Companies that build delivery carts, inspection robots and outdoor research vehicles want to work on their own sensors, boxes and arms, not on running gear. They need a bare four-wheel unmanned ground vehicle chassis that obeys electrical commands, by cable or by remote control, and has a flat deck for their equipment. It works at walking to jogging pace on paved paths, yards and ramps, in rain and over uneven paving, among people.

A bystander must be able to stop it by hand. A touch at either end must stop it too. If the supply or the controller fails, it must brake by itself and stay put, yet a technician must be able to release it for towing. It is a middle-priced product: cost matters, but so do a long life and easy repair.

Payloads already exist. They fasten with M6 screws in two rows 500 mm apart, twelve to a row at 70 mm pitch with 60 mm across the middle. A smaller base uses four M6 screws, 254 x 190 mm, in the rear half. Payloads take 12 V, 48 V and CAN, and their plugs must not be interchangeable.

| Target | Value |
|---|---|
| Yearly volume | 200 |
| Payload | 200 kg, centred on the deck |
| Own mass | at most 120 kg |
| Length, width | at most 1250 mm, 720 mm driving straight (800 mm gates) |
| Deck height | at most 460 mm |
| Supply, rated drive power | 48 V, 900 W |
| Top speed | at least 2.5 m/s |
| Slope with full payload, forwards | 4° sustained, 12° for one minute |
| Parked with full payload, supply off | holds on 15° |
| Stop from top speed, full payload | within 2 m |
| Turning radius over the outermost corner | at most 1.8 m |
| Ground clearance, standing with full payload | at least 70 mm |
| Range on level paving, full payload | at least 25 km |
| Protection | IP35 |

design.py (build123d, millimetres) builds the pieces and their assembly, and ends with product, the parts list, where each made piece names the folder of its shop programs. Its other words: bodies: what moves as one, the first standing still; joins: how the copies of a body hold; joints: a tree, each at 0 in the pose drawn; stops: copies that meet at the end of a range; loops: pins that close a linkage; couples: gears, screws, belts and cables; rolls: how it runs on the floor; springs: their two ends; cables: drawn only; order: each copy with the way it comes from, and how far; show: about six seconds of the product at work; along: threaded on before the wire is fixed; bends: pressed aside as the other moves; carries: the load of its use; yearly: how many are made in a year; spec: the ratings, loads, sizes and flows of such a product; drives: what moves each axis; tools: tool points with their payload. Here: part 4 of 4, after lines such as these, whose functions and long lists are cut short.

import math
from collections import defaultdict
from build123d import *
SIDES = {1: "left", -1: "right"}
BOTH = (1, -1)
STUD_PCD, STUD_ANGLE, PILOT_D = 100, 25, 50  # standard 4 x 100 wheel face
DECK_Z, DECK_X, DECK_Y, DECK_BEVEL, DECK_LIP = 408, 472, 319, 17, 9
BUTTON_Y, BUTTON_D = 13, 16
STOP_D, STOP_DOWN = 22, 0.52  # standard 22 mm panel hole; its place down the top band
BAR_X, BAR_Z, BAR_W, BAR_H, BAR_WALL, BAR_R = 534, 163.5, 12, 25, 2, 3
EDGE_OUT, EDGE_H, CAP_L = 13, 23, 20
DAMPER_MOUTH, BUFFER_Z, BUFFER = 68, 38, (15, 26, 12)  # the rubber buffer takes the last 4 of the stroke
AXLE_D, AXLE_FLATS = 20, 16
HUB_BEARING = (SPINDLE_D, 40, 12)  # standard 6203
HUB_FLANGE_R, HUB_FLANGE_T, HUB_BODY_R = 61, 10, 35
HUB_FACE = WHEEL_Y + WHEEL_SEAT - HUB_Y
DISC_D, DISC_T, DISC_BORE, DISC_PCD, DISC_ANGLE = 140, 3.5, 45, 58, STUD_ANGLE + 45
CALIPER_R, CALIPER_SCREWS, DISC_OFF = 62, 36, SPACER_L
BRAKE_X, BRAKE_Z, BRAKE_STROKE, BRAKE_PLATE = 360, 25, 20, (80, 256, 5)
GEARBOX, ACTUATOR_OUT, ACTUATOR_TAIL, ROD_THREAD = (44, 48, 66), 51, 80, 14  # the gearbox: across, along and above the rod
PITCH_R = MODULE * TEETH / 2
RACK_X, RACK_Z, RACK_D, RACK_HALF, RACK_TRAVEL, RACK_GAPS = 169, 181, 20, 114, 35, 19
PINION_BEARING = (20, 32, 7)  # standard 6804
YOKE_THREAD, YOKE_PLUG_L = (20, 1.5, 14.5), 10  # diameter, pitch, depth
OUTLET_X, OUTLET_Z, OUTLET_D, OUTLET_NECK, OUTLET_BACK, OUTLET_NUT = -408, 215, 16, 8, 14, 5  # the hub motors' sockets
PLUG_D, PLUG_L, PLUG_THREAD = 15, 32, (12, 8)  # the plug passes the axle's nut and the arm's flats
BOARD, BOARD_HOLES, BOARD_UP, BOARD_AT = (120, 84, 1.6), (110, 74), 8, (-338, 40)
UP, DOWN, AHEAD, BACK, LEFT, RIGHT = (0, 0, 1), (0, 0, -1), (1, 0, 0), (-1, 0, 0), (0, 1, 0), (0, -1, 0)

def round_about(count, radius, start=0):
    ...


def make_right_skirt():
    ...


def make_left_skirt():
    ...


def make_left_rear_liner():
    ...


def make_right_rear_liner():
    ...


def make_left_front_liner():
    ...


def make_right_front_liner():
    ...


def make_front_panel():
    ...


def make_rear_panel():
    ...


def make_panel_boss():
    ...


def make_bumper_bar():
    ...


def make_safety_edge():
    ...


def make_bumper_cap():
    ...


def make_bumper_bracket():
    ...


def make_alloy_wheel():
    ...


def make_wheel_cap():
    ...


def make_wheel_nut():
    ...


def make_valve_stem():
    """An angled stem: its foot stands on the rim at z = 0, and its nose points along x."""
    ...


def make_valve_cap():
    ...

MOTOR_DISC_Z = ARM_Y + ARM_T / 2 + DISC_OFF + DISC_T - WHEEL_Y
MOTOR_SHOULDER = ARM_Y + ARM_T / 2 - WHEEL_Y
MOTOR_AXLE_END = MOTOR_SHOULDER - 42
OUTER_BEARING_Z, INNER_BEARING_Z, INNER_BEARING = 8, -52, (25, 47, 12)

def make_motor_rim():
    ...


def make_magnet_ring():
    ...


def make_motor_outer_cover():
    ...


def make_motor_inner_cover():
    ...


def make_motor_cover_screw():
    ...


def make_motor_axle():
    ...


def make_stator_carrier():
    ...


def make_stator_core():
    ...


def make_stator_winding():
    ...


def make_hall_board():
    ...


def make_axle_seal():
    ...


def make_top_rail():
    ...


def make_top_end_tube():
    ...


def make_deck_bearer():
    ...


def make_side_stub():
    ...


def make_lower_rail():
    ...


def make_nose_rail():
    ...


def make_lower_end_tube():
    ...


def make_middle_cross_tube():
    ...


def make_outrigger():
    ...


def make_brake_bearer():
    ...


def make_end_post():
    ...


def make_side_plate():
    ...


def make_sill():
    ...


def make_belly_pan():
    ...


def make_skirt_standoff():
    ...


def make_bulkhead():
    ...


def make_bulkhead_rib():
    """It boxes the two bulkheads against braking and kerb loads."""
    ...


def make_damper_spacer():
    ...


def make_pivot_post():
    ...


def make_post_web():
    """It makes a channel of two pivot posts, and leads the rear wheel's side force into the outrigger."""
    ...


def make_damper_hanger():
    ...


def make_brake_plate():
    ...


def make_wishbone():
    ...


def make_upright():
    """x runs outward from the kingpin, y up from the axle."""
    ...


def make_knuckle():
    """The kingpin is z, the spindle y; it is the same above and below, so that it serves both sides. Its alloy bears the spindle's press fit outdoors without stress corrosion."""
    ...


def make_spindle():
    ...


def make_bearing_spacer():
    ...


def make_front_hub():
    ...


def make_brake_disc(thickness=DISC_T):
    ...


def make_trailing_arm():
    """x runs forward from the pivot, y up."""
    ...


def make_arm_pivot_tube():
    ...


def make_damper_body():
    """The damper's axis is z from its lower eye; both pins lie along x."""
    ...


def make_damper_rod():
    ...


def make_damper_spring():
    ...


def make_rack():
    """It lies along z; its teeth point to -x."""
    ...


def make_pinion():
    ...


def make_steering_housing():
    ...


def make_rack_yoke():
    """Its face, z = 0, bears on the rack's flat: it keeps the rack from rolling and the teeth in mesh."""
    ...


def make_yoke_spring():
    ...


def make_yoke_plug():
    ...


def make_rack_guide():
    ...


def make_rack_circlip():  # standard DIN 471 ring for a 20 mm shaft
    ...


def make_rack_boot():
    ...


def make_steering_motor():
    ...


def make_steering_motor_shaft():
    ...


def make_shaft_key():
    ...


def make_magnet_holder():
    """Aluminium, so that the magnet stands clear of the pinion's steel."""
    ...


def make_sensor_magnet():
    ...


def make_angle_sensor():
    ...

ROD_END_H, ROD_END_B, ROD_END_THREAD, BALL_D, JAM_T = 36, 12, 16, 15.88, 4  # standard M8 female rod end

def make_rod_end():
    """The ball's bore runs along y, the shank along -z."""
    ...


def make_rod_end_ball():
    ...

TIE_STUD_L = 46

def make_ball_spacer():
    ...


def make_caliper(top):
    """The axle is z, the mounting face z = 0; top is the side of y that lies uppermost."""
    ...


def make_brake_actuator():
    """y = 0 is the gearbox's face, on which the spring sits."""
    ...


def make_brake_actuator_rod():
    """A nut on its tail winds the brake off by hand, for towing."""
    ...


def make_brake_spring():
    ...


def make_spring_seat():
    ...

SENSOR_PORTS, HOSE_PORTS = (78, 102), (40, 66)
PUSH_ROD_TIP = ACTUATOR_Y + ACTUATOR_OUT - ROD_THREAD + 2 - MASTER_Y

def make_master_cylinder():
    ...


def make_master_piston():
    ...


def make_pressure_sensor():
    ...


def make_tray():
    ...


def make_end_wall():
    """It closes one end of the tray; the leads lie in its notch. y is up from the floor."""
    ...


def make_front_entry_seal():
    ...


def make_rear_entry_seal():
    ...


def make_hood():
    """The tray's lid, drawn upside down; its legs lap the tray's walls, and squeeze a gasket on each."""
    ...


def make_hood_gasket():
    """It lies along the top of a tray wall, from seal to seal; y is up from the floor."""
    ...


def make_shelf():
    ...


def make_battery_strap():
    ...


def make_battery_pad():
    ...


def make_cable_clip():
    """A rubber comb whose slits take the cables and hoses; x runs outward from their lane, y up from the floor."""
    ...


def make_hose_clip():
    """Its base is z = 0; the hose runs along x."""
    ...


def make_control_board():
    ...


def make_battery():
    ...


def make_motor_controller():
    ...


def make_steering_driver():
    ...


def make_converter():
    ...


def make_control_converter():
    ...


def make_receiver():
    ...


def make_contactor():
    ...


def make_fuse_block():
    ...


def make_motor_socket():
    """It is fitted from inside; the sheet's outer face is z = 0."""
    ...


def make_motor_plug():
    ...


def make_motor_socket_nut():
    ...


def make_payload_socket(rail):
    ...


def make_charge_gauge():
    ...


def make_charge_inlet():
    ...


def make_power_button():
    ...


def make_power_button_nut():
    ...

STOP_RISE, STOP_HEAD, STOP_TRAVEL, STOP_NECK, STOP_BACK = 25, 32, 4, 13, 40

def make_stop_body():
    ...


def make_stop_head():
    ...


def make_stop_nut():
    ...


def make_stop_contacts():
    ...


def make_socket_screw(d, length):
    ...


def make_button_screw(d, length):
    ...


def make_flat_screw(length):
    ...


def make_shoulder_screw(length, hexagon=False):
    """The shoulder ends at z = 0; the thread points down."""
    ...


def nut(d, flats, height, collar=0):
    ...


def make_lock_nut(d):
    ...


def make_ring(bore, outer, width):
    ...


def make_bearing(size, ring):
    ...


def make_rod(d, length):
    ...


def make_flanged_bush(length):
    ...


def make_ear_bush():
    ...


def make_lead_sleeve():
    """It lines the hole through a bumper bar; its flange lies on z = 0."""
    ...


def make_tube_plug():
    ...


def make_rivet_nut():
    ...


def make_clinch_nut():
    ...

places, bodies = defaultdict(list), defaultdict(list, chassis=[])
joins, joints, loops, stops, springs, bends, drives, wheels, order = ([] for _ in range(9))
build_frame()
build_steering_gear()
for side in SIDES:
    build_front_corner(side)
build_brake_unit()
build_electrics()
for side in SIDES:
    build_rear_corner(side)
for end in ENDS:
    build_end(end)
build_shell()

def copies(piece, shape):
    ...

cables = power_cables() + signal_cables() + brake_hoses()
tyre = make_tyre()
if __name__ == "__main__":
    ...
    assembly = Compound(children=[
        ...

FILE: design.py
        *copies("Left skirt", make_left_skirt()),  # Left skirt
        *copies("Right skirt", make_right_skirt()),  # Right skirt
        *copies("Left rear liner", make_left_rear_liner()),  # Left rear liner
        *copies("Left front liner", make_left_front_liner()),  # Left front liner
        *copies("Right rear liner", make_right_rear_liner()),  # Right rear liner
        *copies("Right front liner", make_right_front_liner()),  # Right front liner
        *copies("Front panel", make_front_panel()),  # Front panel
        *copies("Rear panel", make_rear_panel()),  # Rear panel
        *copies("Panel boss", make_panel_boss()),  # Panel boss
        *copies("Bumper bar", make_bumper_bar()),  # Bumper bar
        *copies("Bumper bracket", make_bumper_bracket()),  # Bumper bracket
        *copies("Top rail", make_top_rail()),  # Top rail
        *copies("Top end tube", make_top_end_tube()),  # Top end tube
        *copies("Deck bearer", make_deck_bearer()),  # Deck bearer
        *copies("Side stub", make_side_stub()),  # Side stub
        *copies("Lower rail", make_lower_rail()),  # Lower rail
        *copies("Nose rail", make_nose_rail()),  # Nose rail
        *copies("Lower end tube", make_lower_end_tube()),  # Lower end tube
        *copies("Middle cross tube", make_middle_cross_tube()),  # Middle cross tube
        *copies("Outrigger", make_outrigger()),  # Outrigger
        *copies("End post", make_end_post()),  # End post
        *copies("Side plate", make_side_plate()),  # Side plate
        *copies("Sill", make_sill()),  # Sill
        *copies("Skirt standoff", make_skirt_standoff()),  # Skirt standoff
        *copies("Bulkhead", make_bulkhead()),  # Bulkhead
        *copies("Pivot post", make_pivot_post()),  # Pivot post
        *copies("Damper hanger", make_damper_hanger()),  # Damper hanger
        *copies("Brake plate", make_brake_plate()),  # Brake plate
        *copies("Trailing arm", make_trailing_arm()),  # Trailing arm
        *copies("Arm pivot tube", make_arm_pivot_tube()),  # Arm pivot tube
        *copies("Belly pan", make_belly_pan()),  # Belly pan
        *copies("Wishbone", make_wishbone()),  # Wishbone
        *copies("Upright", make_upright()),  # Upright
        *copies("Knuckle", make_knuckle()),  # Knuckle
        *copies("Spindle", make_spindle()),  # Spindle
        *copies("Bearing spacer", make_bearing_spacer()),  # Bearing spacer
        *copies("Damper spacer", make_damper_spacer()),  # Damper spacer
        *copies("Front hub", make_front_hub()),  # Front hub
        *copies("Brake disc", make_brake_disc()),  # Brake disc
        *copies("Rack", make_rack()),  # Rack
        *copies("Pinion", make_pinion()),  # Pinion
        *copies("Steering housing", make_steering_housing()),  # Steering housing
        *copies("Rack guide", make_rack_guide()),  # Rack guide
        *copies("Ball spacer", make_ball_spacer()),  # Ball spacer
        *copies("Tray", make_tray()),  # Tray
        *copies("Shelf", make_shelf()),  # Shelf
        *copies("Battery strap", make_battery_strap()),  # Battery strap
        *copies("End wall", make_end_wall()),  # End wall
        *copies("Hood", make_hood()),  # Hood
        *copies("Front entry seal", make_front_entry_seal()),  # Front entry seal
        *copies("Rear entry seal", make_rear_entry_seal()),  # Rear entry seal
        *copies("Control board", make_control_board()),  # Control board
        *copies("Bulkhead rib", make_bulkhead_rib()),  # Bulkhead rib
        *copies("Cable clip", make_cable_clip()),  # Cable clip
        *copies("Post web", make_post_web()),  # Post web
        *copies("Brake bearer", make_brake_bearer()),  # Brake bearer
        *copies("Brake spring", make_brake_spring()),  # Brake spring
        *copies("Spring seat", make_spring_seat()),  # Spring seat
        *copies("Rack yoke", make_rack_yoke()),  # Rack yoke
        *copies("Yoke spring", make_yoke_spring()),  # Yoke spring
        *copies("Magnet holder", make_magnet_holder()),  # Magnet holder
        *copies("Hood gasket", make_hood_gasket()),  # Hood gasket
        *copies("Safety edge", make_safety_edge()),  # Safety edge
        *copies("Bumper cap", make_bumper_cap()),  # Bumper cap
        *copies("Alloy wheel", make_alloy_wheel()),  # Alloy wheel
        *copies("Front tyre", tyre),  # Front tyre
        *copies("Wheel cap", make_wheel_cap()),  # Wheel cap
        *copies("Front valve", make_valve_stem()),  # Front valve
        *copies("Front valve cap", make_valve_cap()),  # Front valve cap
        *copies("Wheel nut", make_wheel_nut()),  # Wheel nut
        *copies("Wheel stud", make_rod(10, 30)),  # Wheel stud
        *copies("Motor rim", make_motor_rim()),  # Motor rim
        *copies("Rear tyre", tyre),  # Rear tyre
        *copies("Rear valve", make_valve_stem()),  # Rear valve
        *copies("Rear valve cap", make_valve_cap()),  # Rear valve cap
        *copies("Magnet ring", make_magnet_ring()),  # Magnet ring
        *copies("Motor outer cover", make_motor_outer_cover()),  # Motor outer cover
        *copies("Motor inner cover", make_motor_inner_cover()),  # Motor inner cover
        *copies("Motor cover screw", make_motor_cover_screw()),  # Motor cover screw
        *copies("Motor axle", make_motor_axle()),  # Motor axle
        *copies("Stator carrier", make_stator_carrier()),  # Stator carrier
        *copies("Stator core", make_stator_core()),  # Stator core
        *copies("Stator winding", make_stator_winding()),  # Stator winding
        *copies("Hall board", make_hall_board()),  # Hall board
        *copies("Axle seal", make_axle_seal()),  # Axle seal
        *copies("Motor outer bearing inner ring", make_bearing(HUB_BEARING, "inner")),  # Motor outer bearing inner ring
        *copies("Motor outer bearing outer ring", make_bearing(HUB_BEARING, "outer")),  # Motor outer bearing outer ring
        *copies("Motor inner bearing inner ring", make_bearing(INNER_BEARING, "inner")),  # Motor inner bearing inner ring
        *copies("Motor inner bearing outer ring", make_bearing(INNER_BEARING, "outer")),  # Motor inner bearing outer ring
        *copies("Hub bearing inner ring", make_bearing(HUB_BEARING, "inner")),  # Hub bearing inner ring
        *copies("Hub bearing outer ring", make_bearing(HUB_BEARING, "outer")),  # Hub bearing outer ring
        *copies("Pinion bearing inner ring", make_bearing(PINION_BEARING, "inner")),  # Pinion bearing inner ring
        *copies("Pinion bearing outer ring", make_bearing(PINION_BEARING, "outer")),  # Pinion bearing outer ring
        *copies("Long bush", make_flanged_bush(17)),  # Long bush
        *copies("Ear bush", make_ear_bush()),  # Ear bush
        *copies("Lead sleeve", make_lead_sleeve()),  # Lead sleeve
        *copies("Tube plug", make_tube_plug()),  # Tube plug
        *copies("Short bush", make_flanged_bush(9)),  # Short bush
        *copies("Damper body", make_damper_body()),  # Damper body
        *copies("Damper rod", make_damper_rod()),  # Damper rod
        *copies("Damper spring", make_damper_spring()),  # Damper spring
        *copies("Damper buffer", make_ring(*BUFFER)),  # Damper buffer
        *copies("Steering motor", make_steering_motor()),  # Steering motor
        *copies("Steering motor shaft", make_steering_motor_shaft()),  # Steering motor shaft
        *copies("Shaft key", make_shaft_key()),  # Shaft key
        *copies("Sensor magnet", make_sensor_magnet()),  # Sensor magnet
        *copies("Angle sensor", make_angle_sensor()),  # Angle sensor
        *copies("Rack circlip", make_rack_circlip()),  # Rack circlip
        *copies("Rack boot", make_rack_boot()),  # Rack boot
        *copies("Yoke plug", make_yoke_plug()),  # Yoke plug
        *copies("Rod end", make_rod_end()),  # Rod end
        *copies("Rod end ball", make_rod_end_ball()),  # Rod end ball
        *copies("Tie rod stud", make_rod(8, TIE_STUD_L)),  # Tie rod stud
        *copies("Jam nut", nut(8, 13, JAM_T)),  # Jam nut
        *copies("Left brake caliper", make_caliper(-1)),  # Left brake caliper
        *copies("Right brake caliper", make_caliper(1)),  # Right brake caliper
        *copies("Brake actuator", make_brake_actuator()),  # Brake actuator
        *copies("Brake actuator rod", make_brake_actuator_rod()),  # Brake actuator rod
        *copies("Master cylinder", make_master_cylinder()),  # Master cylinder
        *copies("Master piston", make_master_piston()),  # Master piston
        *copies("Brake pressure sensor", make_pressure_sensor()),  # Brake pressure sensor
        *copies("Battery", make_battery()),  # Battery
        *copies("Battery pad", make_battery_pad()),  # Battery pad
        *copies("Motor controller", make_motor_controller()),  # Motor controller
        *copies("Steering driver", make_steering_driver()),  # Steering driver
        *copies("DC converter", make_converter()),  # DC converter
        *copies("Control converter", make_control_converter()),  # Control converter
        *copies("Radio receiver", make_receiver()),  # Radio receiver
        *copies("Contactor", make_contactor()),  # Contactor
        *copies("Fuse block", make_fuse_block()),  # Fuse block
        *copies("Motor socket", make_motor_socket()),  # Motor socket
        *copies("Motor socket nut", make_motor_socket_nut()),  # Motor socket nut
        *copies("Motor plug", make_motor_plug()),  # Motor plug
        *copies("Hose clip", make_hose_clip()),  # Hose clip
        *copies("Payload socket CAN", make_payload_socket("CAN")),  # Payload socket CAN
        *copies("Payload socket 12 V", make_payload_socket("12 V")),  # Payload socket 12 V
        *copies("Payload socket 48 V", make_payload_socket("48 V")),  # Payload socket 48 V
        *copies("Charge gauge", make_charge_gauge()),  # Charge gauge
        *copies("Charge inlet", make_charge_inlet()),  # Charge inlet
        *copies("Power button", make_power_button()),  # Power button
        *copies("Power button nut", make_power_button_nut()),  # Power button nut
        *copies("Stop button", make_stop_body()),  # Stop button
        *copies("Stop button head", make_stop_head()),  # Stop button head
        *copies("Stop button nut", make_stop_nut()),  # Stop button nut
        *copies("Stop button contacts", make_stop_contacts()),  # Stop button contacts
        *copies("Shoulder screw 80", make_shoulder_screw(80)),  # Shoulder screw 80
        *copies("Shoulder screw 50", make_shoulder_screw(50)),  # Shoulder screw 50
        *copies("Shoulder screw 30", make_shoulder_screw(30)),  # Shoulder screw 30
        *copies("Shoulder bolt 80", make_shoulder_screw(80, hexagon=True)),  # Shoulder bolt 80
        *copies("Shoulder bolt 30", make_shoulder_screw(30, hexagon=True)),  # Shoulder bolt 30
        *copies("Shoulder screw 20", make_shoulder_screw(20)),  # Shoulder screw 20
        *copies("Flat screw M6x20", make_flat_screw(20)),  # Flat screw M6x20
        *copies("Flat screw M6x10", make_flat_screw(10)),  # Flat screw M6x10
        *copies("Screw M8x40", make_socket_screw(8, 40)),  # Screw M8x40
        *copies("Screw M6x20", make_socket_screw(6, 20)),  # Screw M6x20
        *copies("Screw M6x16", make_socket_screw(6, 16)),  # Screw M6x16
        *copies("Screw M5x16", make_socket_screw(5, 16)),  # Screw M5x16
        *copies("Screw M5x12", make_socket_screw(5, 12)),  # Screw M5x12
        *copies("Button screw M6x20", make_button_screw(6, 20)),  # Button screw M6x20
        *copies("Button screw M6x12", make_button_screw(6, 12)),  # Button screw M6x12
        *copies("Button screw M4x12", make_button_screw(4, 12)),  # Button screw M4x12
        *copies("Button screw M4x8", make_button_screw(4, 8)),  # Button screw M4x8
        *copies("Button screw M3x10", make_button_screw(3, 10)),  # Button screw M3x10
        *copies("Button screw M3x6", make_button_screw(3, 6)),  # Button screw M3x6
        *copies("Lock nut M20", make_lock_nut(20)),  # Lock nut M20
        *copies("Lock nut M12", make_lock_nut(12)),  # Lock nut M12
        *copies("Lock nut M8", make_lock_nut(8)),  # Lock nut M8
        *copies("Lock nut M3", make_lock_nut(3)),  # Lock nut M3
        *copies("Washer M20", make_ring(21, 37, 3)),  # Washer M20
        *copies("Washer M12", make_ring(13, 24, 2.5)),  # Washer M12
        *copies("Rivet nut", make_rivet_nut()),  # Rivet nut
        *copies("Clinch nut", make_clinch_nut()),  # Clinch nut
        *copies("Board standoff", make_ring(3, 4.2, BOARD_UP)),  # Board standoff
    ])


PITCHES = {3: 0.5, 4: 0.7, 5: 0.8, 6: 1, 8: 1.25, 10: 1.5, 12: 1.75, 20: 2.5}
S235, DC01, GALV, C45, ALLOY = "mild steel S235", "steel DC01", "galvanised steel DX51D", "steel C45", "alloy steel 42CrMo4"
ALU, HARD_ALU, BRONZE = "aluminium 6061-T6", "aluminium 7075-T6", "phosphor bronze"
S355, SPRING_STEEL, RUBBER = "structural steel S355", "spring steel", "rubber EPDM"
WHITE, BLACK, ZINC = "#e9eff1 paint", "#1c1d20 paint", "zinc steel"
HUB_MOTOR = "hub motor wheel 48 V 450 W, one-sided axle, Hall sensors, IP65, with 3.00-8 tyre"
FRONT_WHEEL = "cast alloy wheel 8 inch, 4 x 100, with cap and 3.00-8 tyre"
DAMPER = "coil-over damper 150 mm, 22 mm stroke, 70 N/mm, preloaded 3 mm, with rubber buffer"
STEERING_MOTOR = "brushless planetary gear motor 57 mm, 48 V 150 W, 50:1, 60 rpm, 20 N m, with power-off holding brake, IP65"
ROD_END = "female rod end M8, right-hand, bore 8, 10 kN"
ACTUATOR = "ball screw linear actuator for spring return, 12 V 3 A, 750 N, 25 mm/s, stroke 20, with backstop, limit switches and a power-on clutch of 0.4 A, IP65"
MASTER = "tandem brake master cylinder, bore 15.87, two outlets a circuit, with reservoir"
OUTLET = "panel socket for a hub motor, M16 x 1.5 with lock nut, 3 x 45 A (80 A peak) and 5 signals, IP67"
POWER_BUTTON = "latching push switch 16 mm, stainless, 60 V 2 A, IP65 front and back"
STOP = "emergency stop button 22 mm, 32 mm head, twist release, 1 NC, IP65 front and back"


def made(folder, material, finish, **more):
    return {"folder": folder, "material": material, "finish": finish, **more}


def unit(name, material, finish, grams, **more):
    return {"bought": name, "material": material, "finish": finish, "grams": grams, **more}


def tapped(d, start, end, pitch=None):
    return {"male": False, "d": d, "pitch": pitch or PITCHES[d], "from": list(start), "to": list(end)}


def threaded(d, start, end, pitch=None):
    return {**tapped(d, start, end, pitch), "male": True}


def shoulder_screw(length, head="ISO 7379"):
    return unit(f"shoulder screw 10 x {length}, M8, {head}, 12.9", "alloy steel 12.9", "blackened steel", round(14.3 + 0.616 * length, 1), threads=[threaded(8, (0, 0, -2.8), (0, 0, -13))])


def caliper(hand):
    return unit(f"hydraulic scooter brake caliper with pads, 30 mm piston, {hand}-hand", "aluminium", "black paint", 260,
                threads=[tapped(6, (CALIPER_R, s * CALIPER_SCREWS / 2, 0), (CALIPER_R, s * CALIPER_SCREWS / 2, 13)) for s in BOTH])


def bump(front, rear):
    return {f"{end} {side} suspension": angle for end, angle in (("front", front), ("rear", rear)) for side in SIDES.values()}


STEER = round(math.degrees(RACK_TRAVEL / PITCH_R)) - 5
product = {
    "name": "Four-wheel drive-by-wire outdoor chassis",
    "yearly": 200,
    "pieces": {
        "Deck": made("deck", DC01, WHITE),
        "Brow": made("brow", DC01, WHITE),
        "Left skirt": made("left_skirt", DC01, WHITE),
        "Right skirt": made("right_skirt", DC01, WHITE),
        "Left rear liner": made("left_rear_liner", DC01, WHITE),
        "Left front liner": made("left_front_liner", DC01, WHITE),
        "Right rear liner": made("right_rear_liner", DC01, WHITE),
        "Right front liner": made("right_front_liner", DC01, WHITE),
        "Front panel": made("front_panel", "ABS", "black plastic"),
        "Rear panel": made("rear_panel", "ABS", "black plastic"),
        "Panel boss": made("panel_boss", ALU, "aluminium"),
        "Bumper bar": made("bumper_bar", S355, BLACK),
        "Bumper bracket": made("bumper_bracket", S355, BLACK),
        "Top rail": made("top_rail", S235, BLACK),
        "Top end tube": made("top_end_tube", S235, BLACK),
        "Deck bearer": made("deck_bearer", S235, BLACK),
        "Side stub": made("side_stub", S235, BLACK),
        "Lower rail": made("lower_rail", S235, BLACK),
        "Nose rail": made("nose_rail", S235, BLACK),
        "Lower end tube": made("lower_end_tube", S235, BLACK),
        "Middle cross tube": made("middle_cross_tube", S235, BLACK),
        "Outrigger": made("outrigger", S235, BLACK),
        "End post": made("end_post", S235, BLACK),
        "Side plate": made("side_plate", S235, BLACK),
        "Sill": made("sill", S235, BLACK),
        "Skirt standoff": made("skirt_standoff", S235, BLACK),
        "Bulkhead": made("bulkhead", S235, BLACK),
        "Pivot post": made("pivot_post", S235, BLACK),
        "Damper hanger": made("damper_hanger", S235, BLACK),
        "Brake plate": made("brake_plate", S235, BLACK),
        "Trailing arm": made("trailing_arm", S355, BLACK),
        "Arm pivot tube": made("arm_pivot_tube", S355, BLACK),
        "Belly pan": made("belly_pan", S235, BLACK),
        "Wishbone": made("wishbone", ALU, "aluminium"),
        "Upright": made("upright", HARD_ALU, "aluminium"),
        "Knuckle": made("knuckle", ALU, "aluminium"),
        "Spindle": made("spindle", ALLOY, ZINC),
        "Bearing spacer": made("bearing_spacer", ALU, "aluminium"),
        "Damper spacer": made("damper_spacer", ALU, "aluminium"),
        "Front hub": made("front_hub", C45, ZINC, threads=[tapped(10, (x, y, HUB_FACE), (x, y, HUB_FACE - HUB_FLANGE_T)) for x, y in round_about(4, STUD_PCD / 2, STUD_ANGLE)]),
        "Brake disc": made("brake_disc", "stainless steel 420", "stainless steel"),
        "Rack": made("rack", ALLOY, "blackened steel"),
        "Pinion": made("pinion", ALLOY, "steel"),
        "Steering housing": made("steering_housing", ALU, "aluminium"),
        "Rack guide": made("rack_guide", BRONZE, "bronze"),
        "Ball spacer": made("ball_spacer", ALLOY, ZINC),
        "Tray": made("tray", DC01, BLACK),
        "Shelf": made("shelf", GALV, ZINC),
        "Battery strap": made("battery_strap", GALV, ZINC),
        "End wall": made("end_wall", DC01, BLACK),
        "Hood": made("hood", DC01, BLACK),
        "Front entry seal": made("front_entry_seal", RUBBER, "black rubber"),
        "Rear entry seal": made("rear_entry_seal", RUBBER, "black rubber"),
        "Control board": made("control_board", "FR4", "green plastic"),
        "Bulkhead rib": made("bulkhead_rib", S235, BLACK),
        "Cable clip": made("cable_clip", RUBBER, "black rubber"),
        "Post web": made("post_web", S235, BLACK),
        "Brake bearer": made("brake_bearer", S235, BLACK),
        "Brake spring": made("brake_spring", SPRING_STEEL, ZINC),
        "Spring seat": made("spring_seat", C45, ZINC),
        "Rack yoke": made("rack_yoke", BRONZE, "bronze"),
        "Yoke spring": made("yoke_spring", SPRING_STEEL, "steel"),
        "Magnet holder": made("magnet_holder", ALU, "aluminium"),
        "Hood gasket": made("hood_gasket", RUBBER, "black rubber"),
        "Safety edge": unit("pressure-sensitive safety edge 13 x 23, EPDM, with lead and end resistor, IP65", "rubber", "black rubber", 170),
        "Bumper cap": unit("end cap for a 13 x 23 safety edge on its bar", "rubber", "black rubber", 8),
        "Alloy wheel": unit(FRONT_WHEEL, "aluminium", "aluminium", 1050),
        "Front tyre": unit(FRONT_WHEEL, "rubber", "black rubber", 1750),
        "Wheel cap": unit(FRONT_WHEEL, "ABS", "chrome", 30),
        "Front valve": unit(FRONT_WHEEL, "brass", "brass", 10),
        "Front valve cap": unit(FRONT_WHEEL, "PP", "black plastic", 1),
        "Wheel nut": unit("domed wheel nut M10, 16 across flats", "steel", "chrome", 33, threads=[tapped(10, (0, 0, 0), (0, 0, 18))]),
        "Wheel stud": {"bought": "ROD M10x30"},
        "Motor rim": unit(HUB_MOTOR, "steel", "black paint", 2770),
        "Rear tyre": unit(HUB_MOTOR, "rubber", "black rubber", 1750),
        "Rear valve": unit(HUB_MOTOR, "brass", "brass", 10),
        "Rear valve cap": unit(HUB_MOTOR, "PP", "black plastic", 1),
        "Magnet ring": unit(HUB_MOTOR, "neodymium", "nickel", 460),
        "Motor outer cover": unit(HUB_MOTOR, "aluminium", "#26282b paint", 260),
        "Motor inner cover": unit(HUB_MOTOR, "aluminium", "#26282b paint", 360, threads=[tapped(6, (x, y, MOTOR_DISC_Z), (x, y, MOTOR_DISC_Z + 13)) for x, y in round_about(4, DISC_PCD / 2, DISC_ANGLE)]),
        "Motor cover screw": unit(HUB_MOTOR, "steel", "zinc steel", 1.6),
        "Motor axle": unit(HUB_MOTOR, "steel", "blackened steel", 410, threads=[threaded(AXLE_D, (0, 0, MOTOR_SHOULDER - 5), (0, 0, MOTOR_AXLE_END))]),
        "Stator carrier": unit(HUB_MOTOR, "aluminium", "aluminium", 240),
        "Stator core": unit(HUB_MOTOR, "electrical steel", "steel", 2100),
        "Stator winding": unit(HUB_MOTOR, "copper", "copper", 1140),
        "Hall board": unit(HUB_MOTOR, "FR4", "green plastic", 3),
        "Axle seal": unit(HUB_MOTOR, "rubber", "black rubber", 9),
        "Motor outer bearing inner ring": unit(HUB_MOTOR, "bearing steel", "steel", 20),
        "Motor outer bearing outer ring": unit(HUB_MOTOR, "bearing steel", "steel", 45),
        "Motor inner bearing inner ring": unit(HUB_MOTOR, "bearing steel", "steel", 28),
        "Motor inner bearing outer ring": unit(HUB_MOTOR, "bearing steel", "steel", 52),
        "Hub bearing inner ring": {"bought": "BEARING 6203"},
        "Hub bearing outer ring": {"bought": "BEARING 6203"},
        "Pinion bearing inner ring": {"bought": "BEARING 6804"},
        "Pinion bearing outer ring": {"bought": "BEARING 6804"},
        "Long bush": unit("flanged composite bush 10 x 12 x 17, flange 18", "steel with bronze and PTFE lining", "bronze", 5.5),
        "Ear bush": unit("plain composite bush 10 x 12 x 12", "steel with bronze and PTFE lining", "bronze", 3.1),
        "Lead sleeve": unit("flanged rubber cable sleeve, a grommet for a 5 mm hole, bore 3, 12 long", "rubber", "black rubber", 0.3),
        "Tube plug": unit("ribbed plug for square tube 25 x 25 x 2", "LDPE", "black plastic", 3),
        "Short bush": unit("flanged composite bush 10 x 12 x 9, flange 18", "steel with bronze and PTFE lining", "bronze", 3.4),
        "Damper body": unit(DAMPER, "aluminium", "black paint", 170),
        "Damper rod": unit(DAMPER, "steel", "chrome", 170),
        "Damper spring": unit(DAMPER, "spring steel", "#c0281e paint", 300),
        "Damper buffer": unit(DAMPER, "rubber", "black rubber", 5),
        "Steering motor": unit(STEERING_MOTOR, "aluminium", "black paint", 2000),
        "Steering motor shaft": unit(STEERING_MOTOR, "steel", "steel", 60),
        "Shaft key": unit("parallel key 4 x 4 x 20, DIN 6885 A", "steel C45", "steel", 2.4),
        "Sensor magnet": unit("diametric magnet 6 x 2.5", "neodymium", "nickel", 0.5),
        "Angle sensor": unit("absolute magnetic angle sensor, 5 V, 12 bit, potted, IP67", "PA6", "black plastic", 30),
        "Rack circlip": unit("shaft circlip DIN 471 20 x 1.2, groove 19 x 1.3", "spring steel", "blackened spring steel", 1.3),
        "Rack boot": unit("steering rack bellows 32/20", "rubber", "black rubber", 12, flexible=True),
        "Yoke plug": unit("socket screw plug M20 x 1.5, 10 long, with locking patch", "steel", "zinc steel", 20, threads=[threaded(YOKE_THREAD[0], (0, 0, YOKE_PLUG_L), (0, 0, 0), YOKE_THREAD[1])]),
        "Rod end": unit(ROD_END, "zinc steel", "zinc steel", 32.7, threads=[tapped(8, (0, 0, -ROD_END_H), (0, 0, ROD_END_THREAD - ROD_END_H))]),
        "Rod end ball": unit(ROD_END, "bearing steel", "chrome", 10.3),
        "Tie rod stud": {"bought": f"ROD M8x{TIE_STUD_L}"},
        "Jam nut": {"bought": "ISO4035 M8"},
        "Left brake caliper": caliper("left"),
        "Right brake caliper": caliper("right"),
        "Brake actuator": unit(ACTUATOR, "aluminium", "grey paint", 850),
        "Brake actuator rod": unit(ACTUATOR, "stainless steel", "stainless steel", 120,
                                   threads=[tapped(8, (0, ACTUATOR_OUT, 0), (0, ACTUATOR_OUT - ROD_THREAD, 0)), threaded(8, (0, 6 - GEARBOX[1], 0), (0, -ACTUATOR_TAIL, 0))]),
        "Master cylinder": unit(MASTER, "aluminium", "aluminium", 450, threads=[tapped(10, (0, y, 16), (0, y, 7), 1) for y in SENSOR_PORTS]),
        "Master piston": unit(MASTER, "steel", "zinc steel", 70, threads=[threaded(8, (0, PUSH_ROD_TIP + 29, 0), (0, PUSH_ROD_TIP, 0))]),
        "Brake pressure sensor": unit("brake pressure sensor 0-60 bar, 5 V, M10 x 1, IP67", "stainless steel", "stainless steel", 45, threads=[threaded(10, (0, 0, 0), (0, 0, -8), 1)]),
        "Battery": unit("lithium battery pack 48 V 20 Ah, 100 A, in a sealed IP67 case, with protection board, thermistor and switch input", "ABS", "#24508f plastic", 6800),
        "Battery pad": unit("self-adhesive EPDM foam tape 30 x 5, 140 long", "foam", "black rubber", 3),
        "Motor controller": unit("brushless motor controller 48 V, 25 A, 60 A phase, CAN, Hall inputs, sealed", "aluminium", "aluminium", 520),
        "Steering driver": unit("brushless servo driver 48 V, 10 A, CAN, sealed", "aluminium", "black paint", 230),
        "DC converter": unit("DC converter 48 V to 12 V, 15 A, current-limited, potted", "aluminium", "aluminium", 300),
        "Control converter": unit("DC converter 48 V to 12 V, 6 A, current-limited, potted", "aluminium", "aluminium", 90),
        "Radio receiver": unit("2.4 GHz remote control receiver, 5 V, S.BUS, potted, IP65", "ABS", "black plastic", 15),
        "Contactor": unit("sealed DC contactor 48 V 100 A with precharge, 12 V coil, shrouded terminals", "PA6", "black plastic", 190),
        "Fuse block": unit("sealed fuse and distribution block 58 V, IP67: 100 A main fuse, eight branch fuses and a charging diode under a lid, negative bus", "PA6", "dark grey plastic", 170),
        "Motor socket": unit(OUTLET, "PA6", "black plastic", 14,
                             threads=[threaded(OUTLET_D, (0, 0, -1), (0, 0, OUTLET_NECK), 1.5), threaded(PLUG_THREAD[0], (0, 0, OUTLET_NECK), (0, 0, OUTLET_NECK + PLUG_THREAD[1] - 1), 1)]),
        "Motor socket nut": unit(OUTLET, "PA6", "black plastic", 2, threads=[tapped(OUTLET_D, (0, 0, 0), (0, 0, OUTLET_NUT), 1.5)]),
        "Motor plug": unit("keyed hub motor plug, 15 across, M12 x 1 coupling, 3 x 45 A (80 A peak) and 5 signals, IP67", "PA6", "black plastic", 14,
                           threads=[tapped(PLUG_THREAD[0], (0, 0, 0), (0, 0, PLUG_THREAD[1]), 1)]),
        "Hose clip": unit("self-adhesive clip for a 5 mm hose", "PA6", "black plastic", 1.5),
        "Payload socket CAN": unit("snap-in panel socket 14 x 19, coding A, 3 poles, 2 A, touch-proof, IP65 front and back", "PA6", "black plastic", 7),
        "Payload socket 12 V": unit("snap-in panel socket 14 x 19, coding B, 2 poles, 60 V 15 A, touch-proof, IP65 front and back", "PA6", "black plastic", 7),
        "Payload socket 48 V": unit("snap-in panel socket 14 x 19, coding C, 2 poles, 60 V 15 A, touch-proof, IP65 front and back", "PA6", "black plastic", 7),
        "Charge gauge": unit("snap-in battery gauge 48 V, 40 x 19, potted, IP65", "ABS", "black plastic", 14),
        "Charge inlet": unit("three-pin charging inlet 60 V 10 A, screw flange, IP65 front and back", "PA6", "black plastic", 14),
        "Power button": unit(POWER_BUTTON, "stainless steel", "stainless steel", 16, threads=[threaded(BUTTON_D, (0, 0, 0), (0, 0, -14), 1)]),
        "Power button nut": unit(POWER_BUTTON, "brass", "nickel", 3, threads=[tapped(BUTTON_D, (0, 0, 0), (0, 0, 3), 1)]),
        "Stop button": unit(STOP, "PA6", "aluminium", 14, threads=[threaded(STOP_D, (0, 0, -0.5), (0, 0, -STOP_NECK), 1.5)]),
        "Stop button head": unit(STOP, "PA6", "red plastic", 10),
        "Stop button nut": unit(STOP, "PA6", "grey plastic", 4, threads=[tapped(STOP_D, (0, 0, 0), (0, 0, -6), 1.5)]),
        "Stop button contacts": unit(STOP, "PA6", "grey plastic", 26),
        "Shoulder screw 80": shoulder_screw(80),
        "Shoulder screw 50": shoulder_screw(50),
        "Shoulder screw 30": shoulder_screw(30),
        "Shoulder bolt 80": shoulder_screw(80, "hexagon head 14"),
        "Shoulder bolt 30": shoulder_screw(30, "hexagon head 14"),
        "Shoulder screw 20": shoulder_screw(20),
        "Flat screw M6x20": unit("wafer-head socket screw M6x20, head 15, black", "steel", "blackened steel", 5.7, threads=[threaded(6, (0, 0, 0), (0, 0, -20))]),
        "Flat screw M6x10": unit("wafer-head socket screw M6x10, head 15, black", "steel", "blackened steel", 4, threads=[threaded(6, (0, 0, 0), (0, 0, -10))]),
        "Screw M8x40": {"bought": "ISO4762 M8x40"},
        "Screw M6x20": {"bought": "ISO4762 M6x20"},
        "Screw M6x16": {"bought": "ISO4762 M6x16"},
        "Screw M5x16": {"bought": "ISO4762 M5x16"},
        "Screw M5x12": {"bought": "ISO4762 M5x12"},
        "Button screw M6x20": {"bought": "ISO7380 M6x20"},

        "Button screw M6x12": {"bought": "ISO7380 M6x12"},
        "Button screw M4x12": {"bought": "ISO7380 M4x12"},
        "Button screw M4x8": {"bought": "ISO7380 M4x8"},
        "Button screw M3x10": {"bought": "ISO7380 M3x10"},
        "Button screw M3x6": {"bought": "ISO7380 M3x6"},
        "Lock nut M20": {"bought": "ISO7040 M20"},
        "Lock nut M12": {"bought": "ISO7040 M12"},
        "Lock nut M8": {"bought": "ISO7040 M8"},
        "Lock nut M3": {"bought": "ISO10511 M3"},
        "Washer M20": {"bought": "ISO7089 M20"},
        "Washer M12": {"bought": "ISO7089 M12"},
        "Rivet nut": unit("blind rivet nut M6, flat head, sheet 0.5-3, steel", "zinc steel", "blackened steel", 4.3, threads=[tapped(6, (0, 0, -7.5), (0, 0, -14))]),
        "Clinch nut": {"bought": "CLINCH M4"},
        "Board standoff": {"bought": "STANDOFF M3x8"},
    },
    "bodies": dict(bodies),
    "joins": joins,
    "joints": sorted(joints, key=lambda joint: ("suspension" not in joint["name"], "damper" in joint["name"])),
    "loops": loops,
    "stops": stops,
    "springs": springs,
    "bends": bends,
    "couples": [{"follows": "rack", "drive": "steering", "ratio": math.radians(PITCH_R), "between": ["Rack-1", "Pinion-1"]}],
    "drives": drives,
    "rolls": {"along": list(AHEAD), "wheels": wheels},
    "tools": [{"on": "Deck-1", "at": [0, 0, DECK_Z], "payload_kg": 200}],
    "carries": [{"on": ["Deck-1"], "newtons": 1962}],
    "cables": cables,
    "order": order,
    "show": [
        {"move": {"roll": 500, **bump(0, 0)}, "seconds": 1.5},
        {"move": {"steering": -STEER, **bump(0, 0)}, "seconds": 0.8},
        {"move": {"steering": STEER, **bump(0, 0)}, "seconds": 1.2},
        {"move": {"steering": 0, **bump(0, 0)}, "seconds": 0.6},
        {"move": bump(9, 0), "seconds": 0.4},
        {"move": bump(0, 5), "seconds": 0.4},
        {"move": {"roll": 0, **bump(0, 0)}, "seconds": 1.2},
        {"move": {"brake": BRAKE_STROKE / 2}, "seconds": 0.4},
    ],
    "spec": {
        "size": [2 * (BAR_X + BAR_W / 2 + EDGE_OUT), 2 * DECK_Y, DECK_Z],
        "grams": 98000, "volts": 48, "watts": 900, "ip": 35,
        "work": [{"drive": "steering", "by": "motor", "out": "rack", "travel": 2 * RACK_TRAVEL, "newtons": 1300, "rated": 20000}],
    },
}
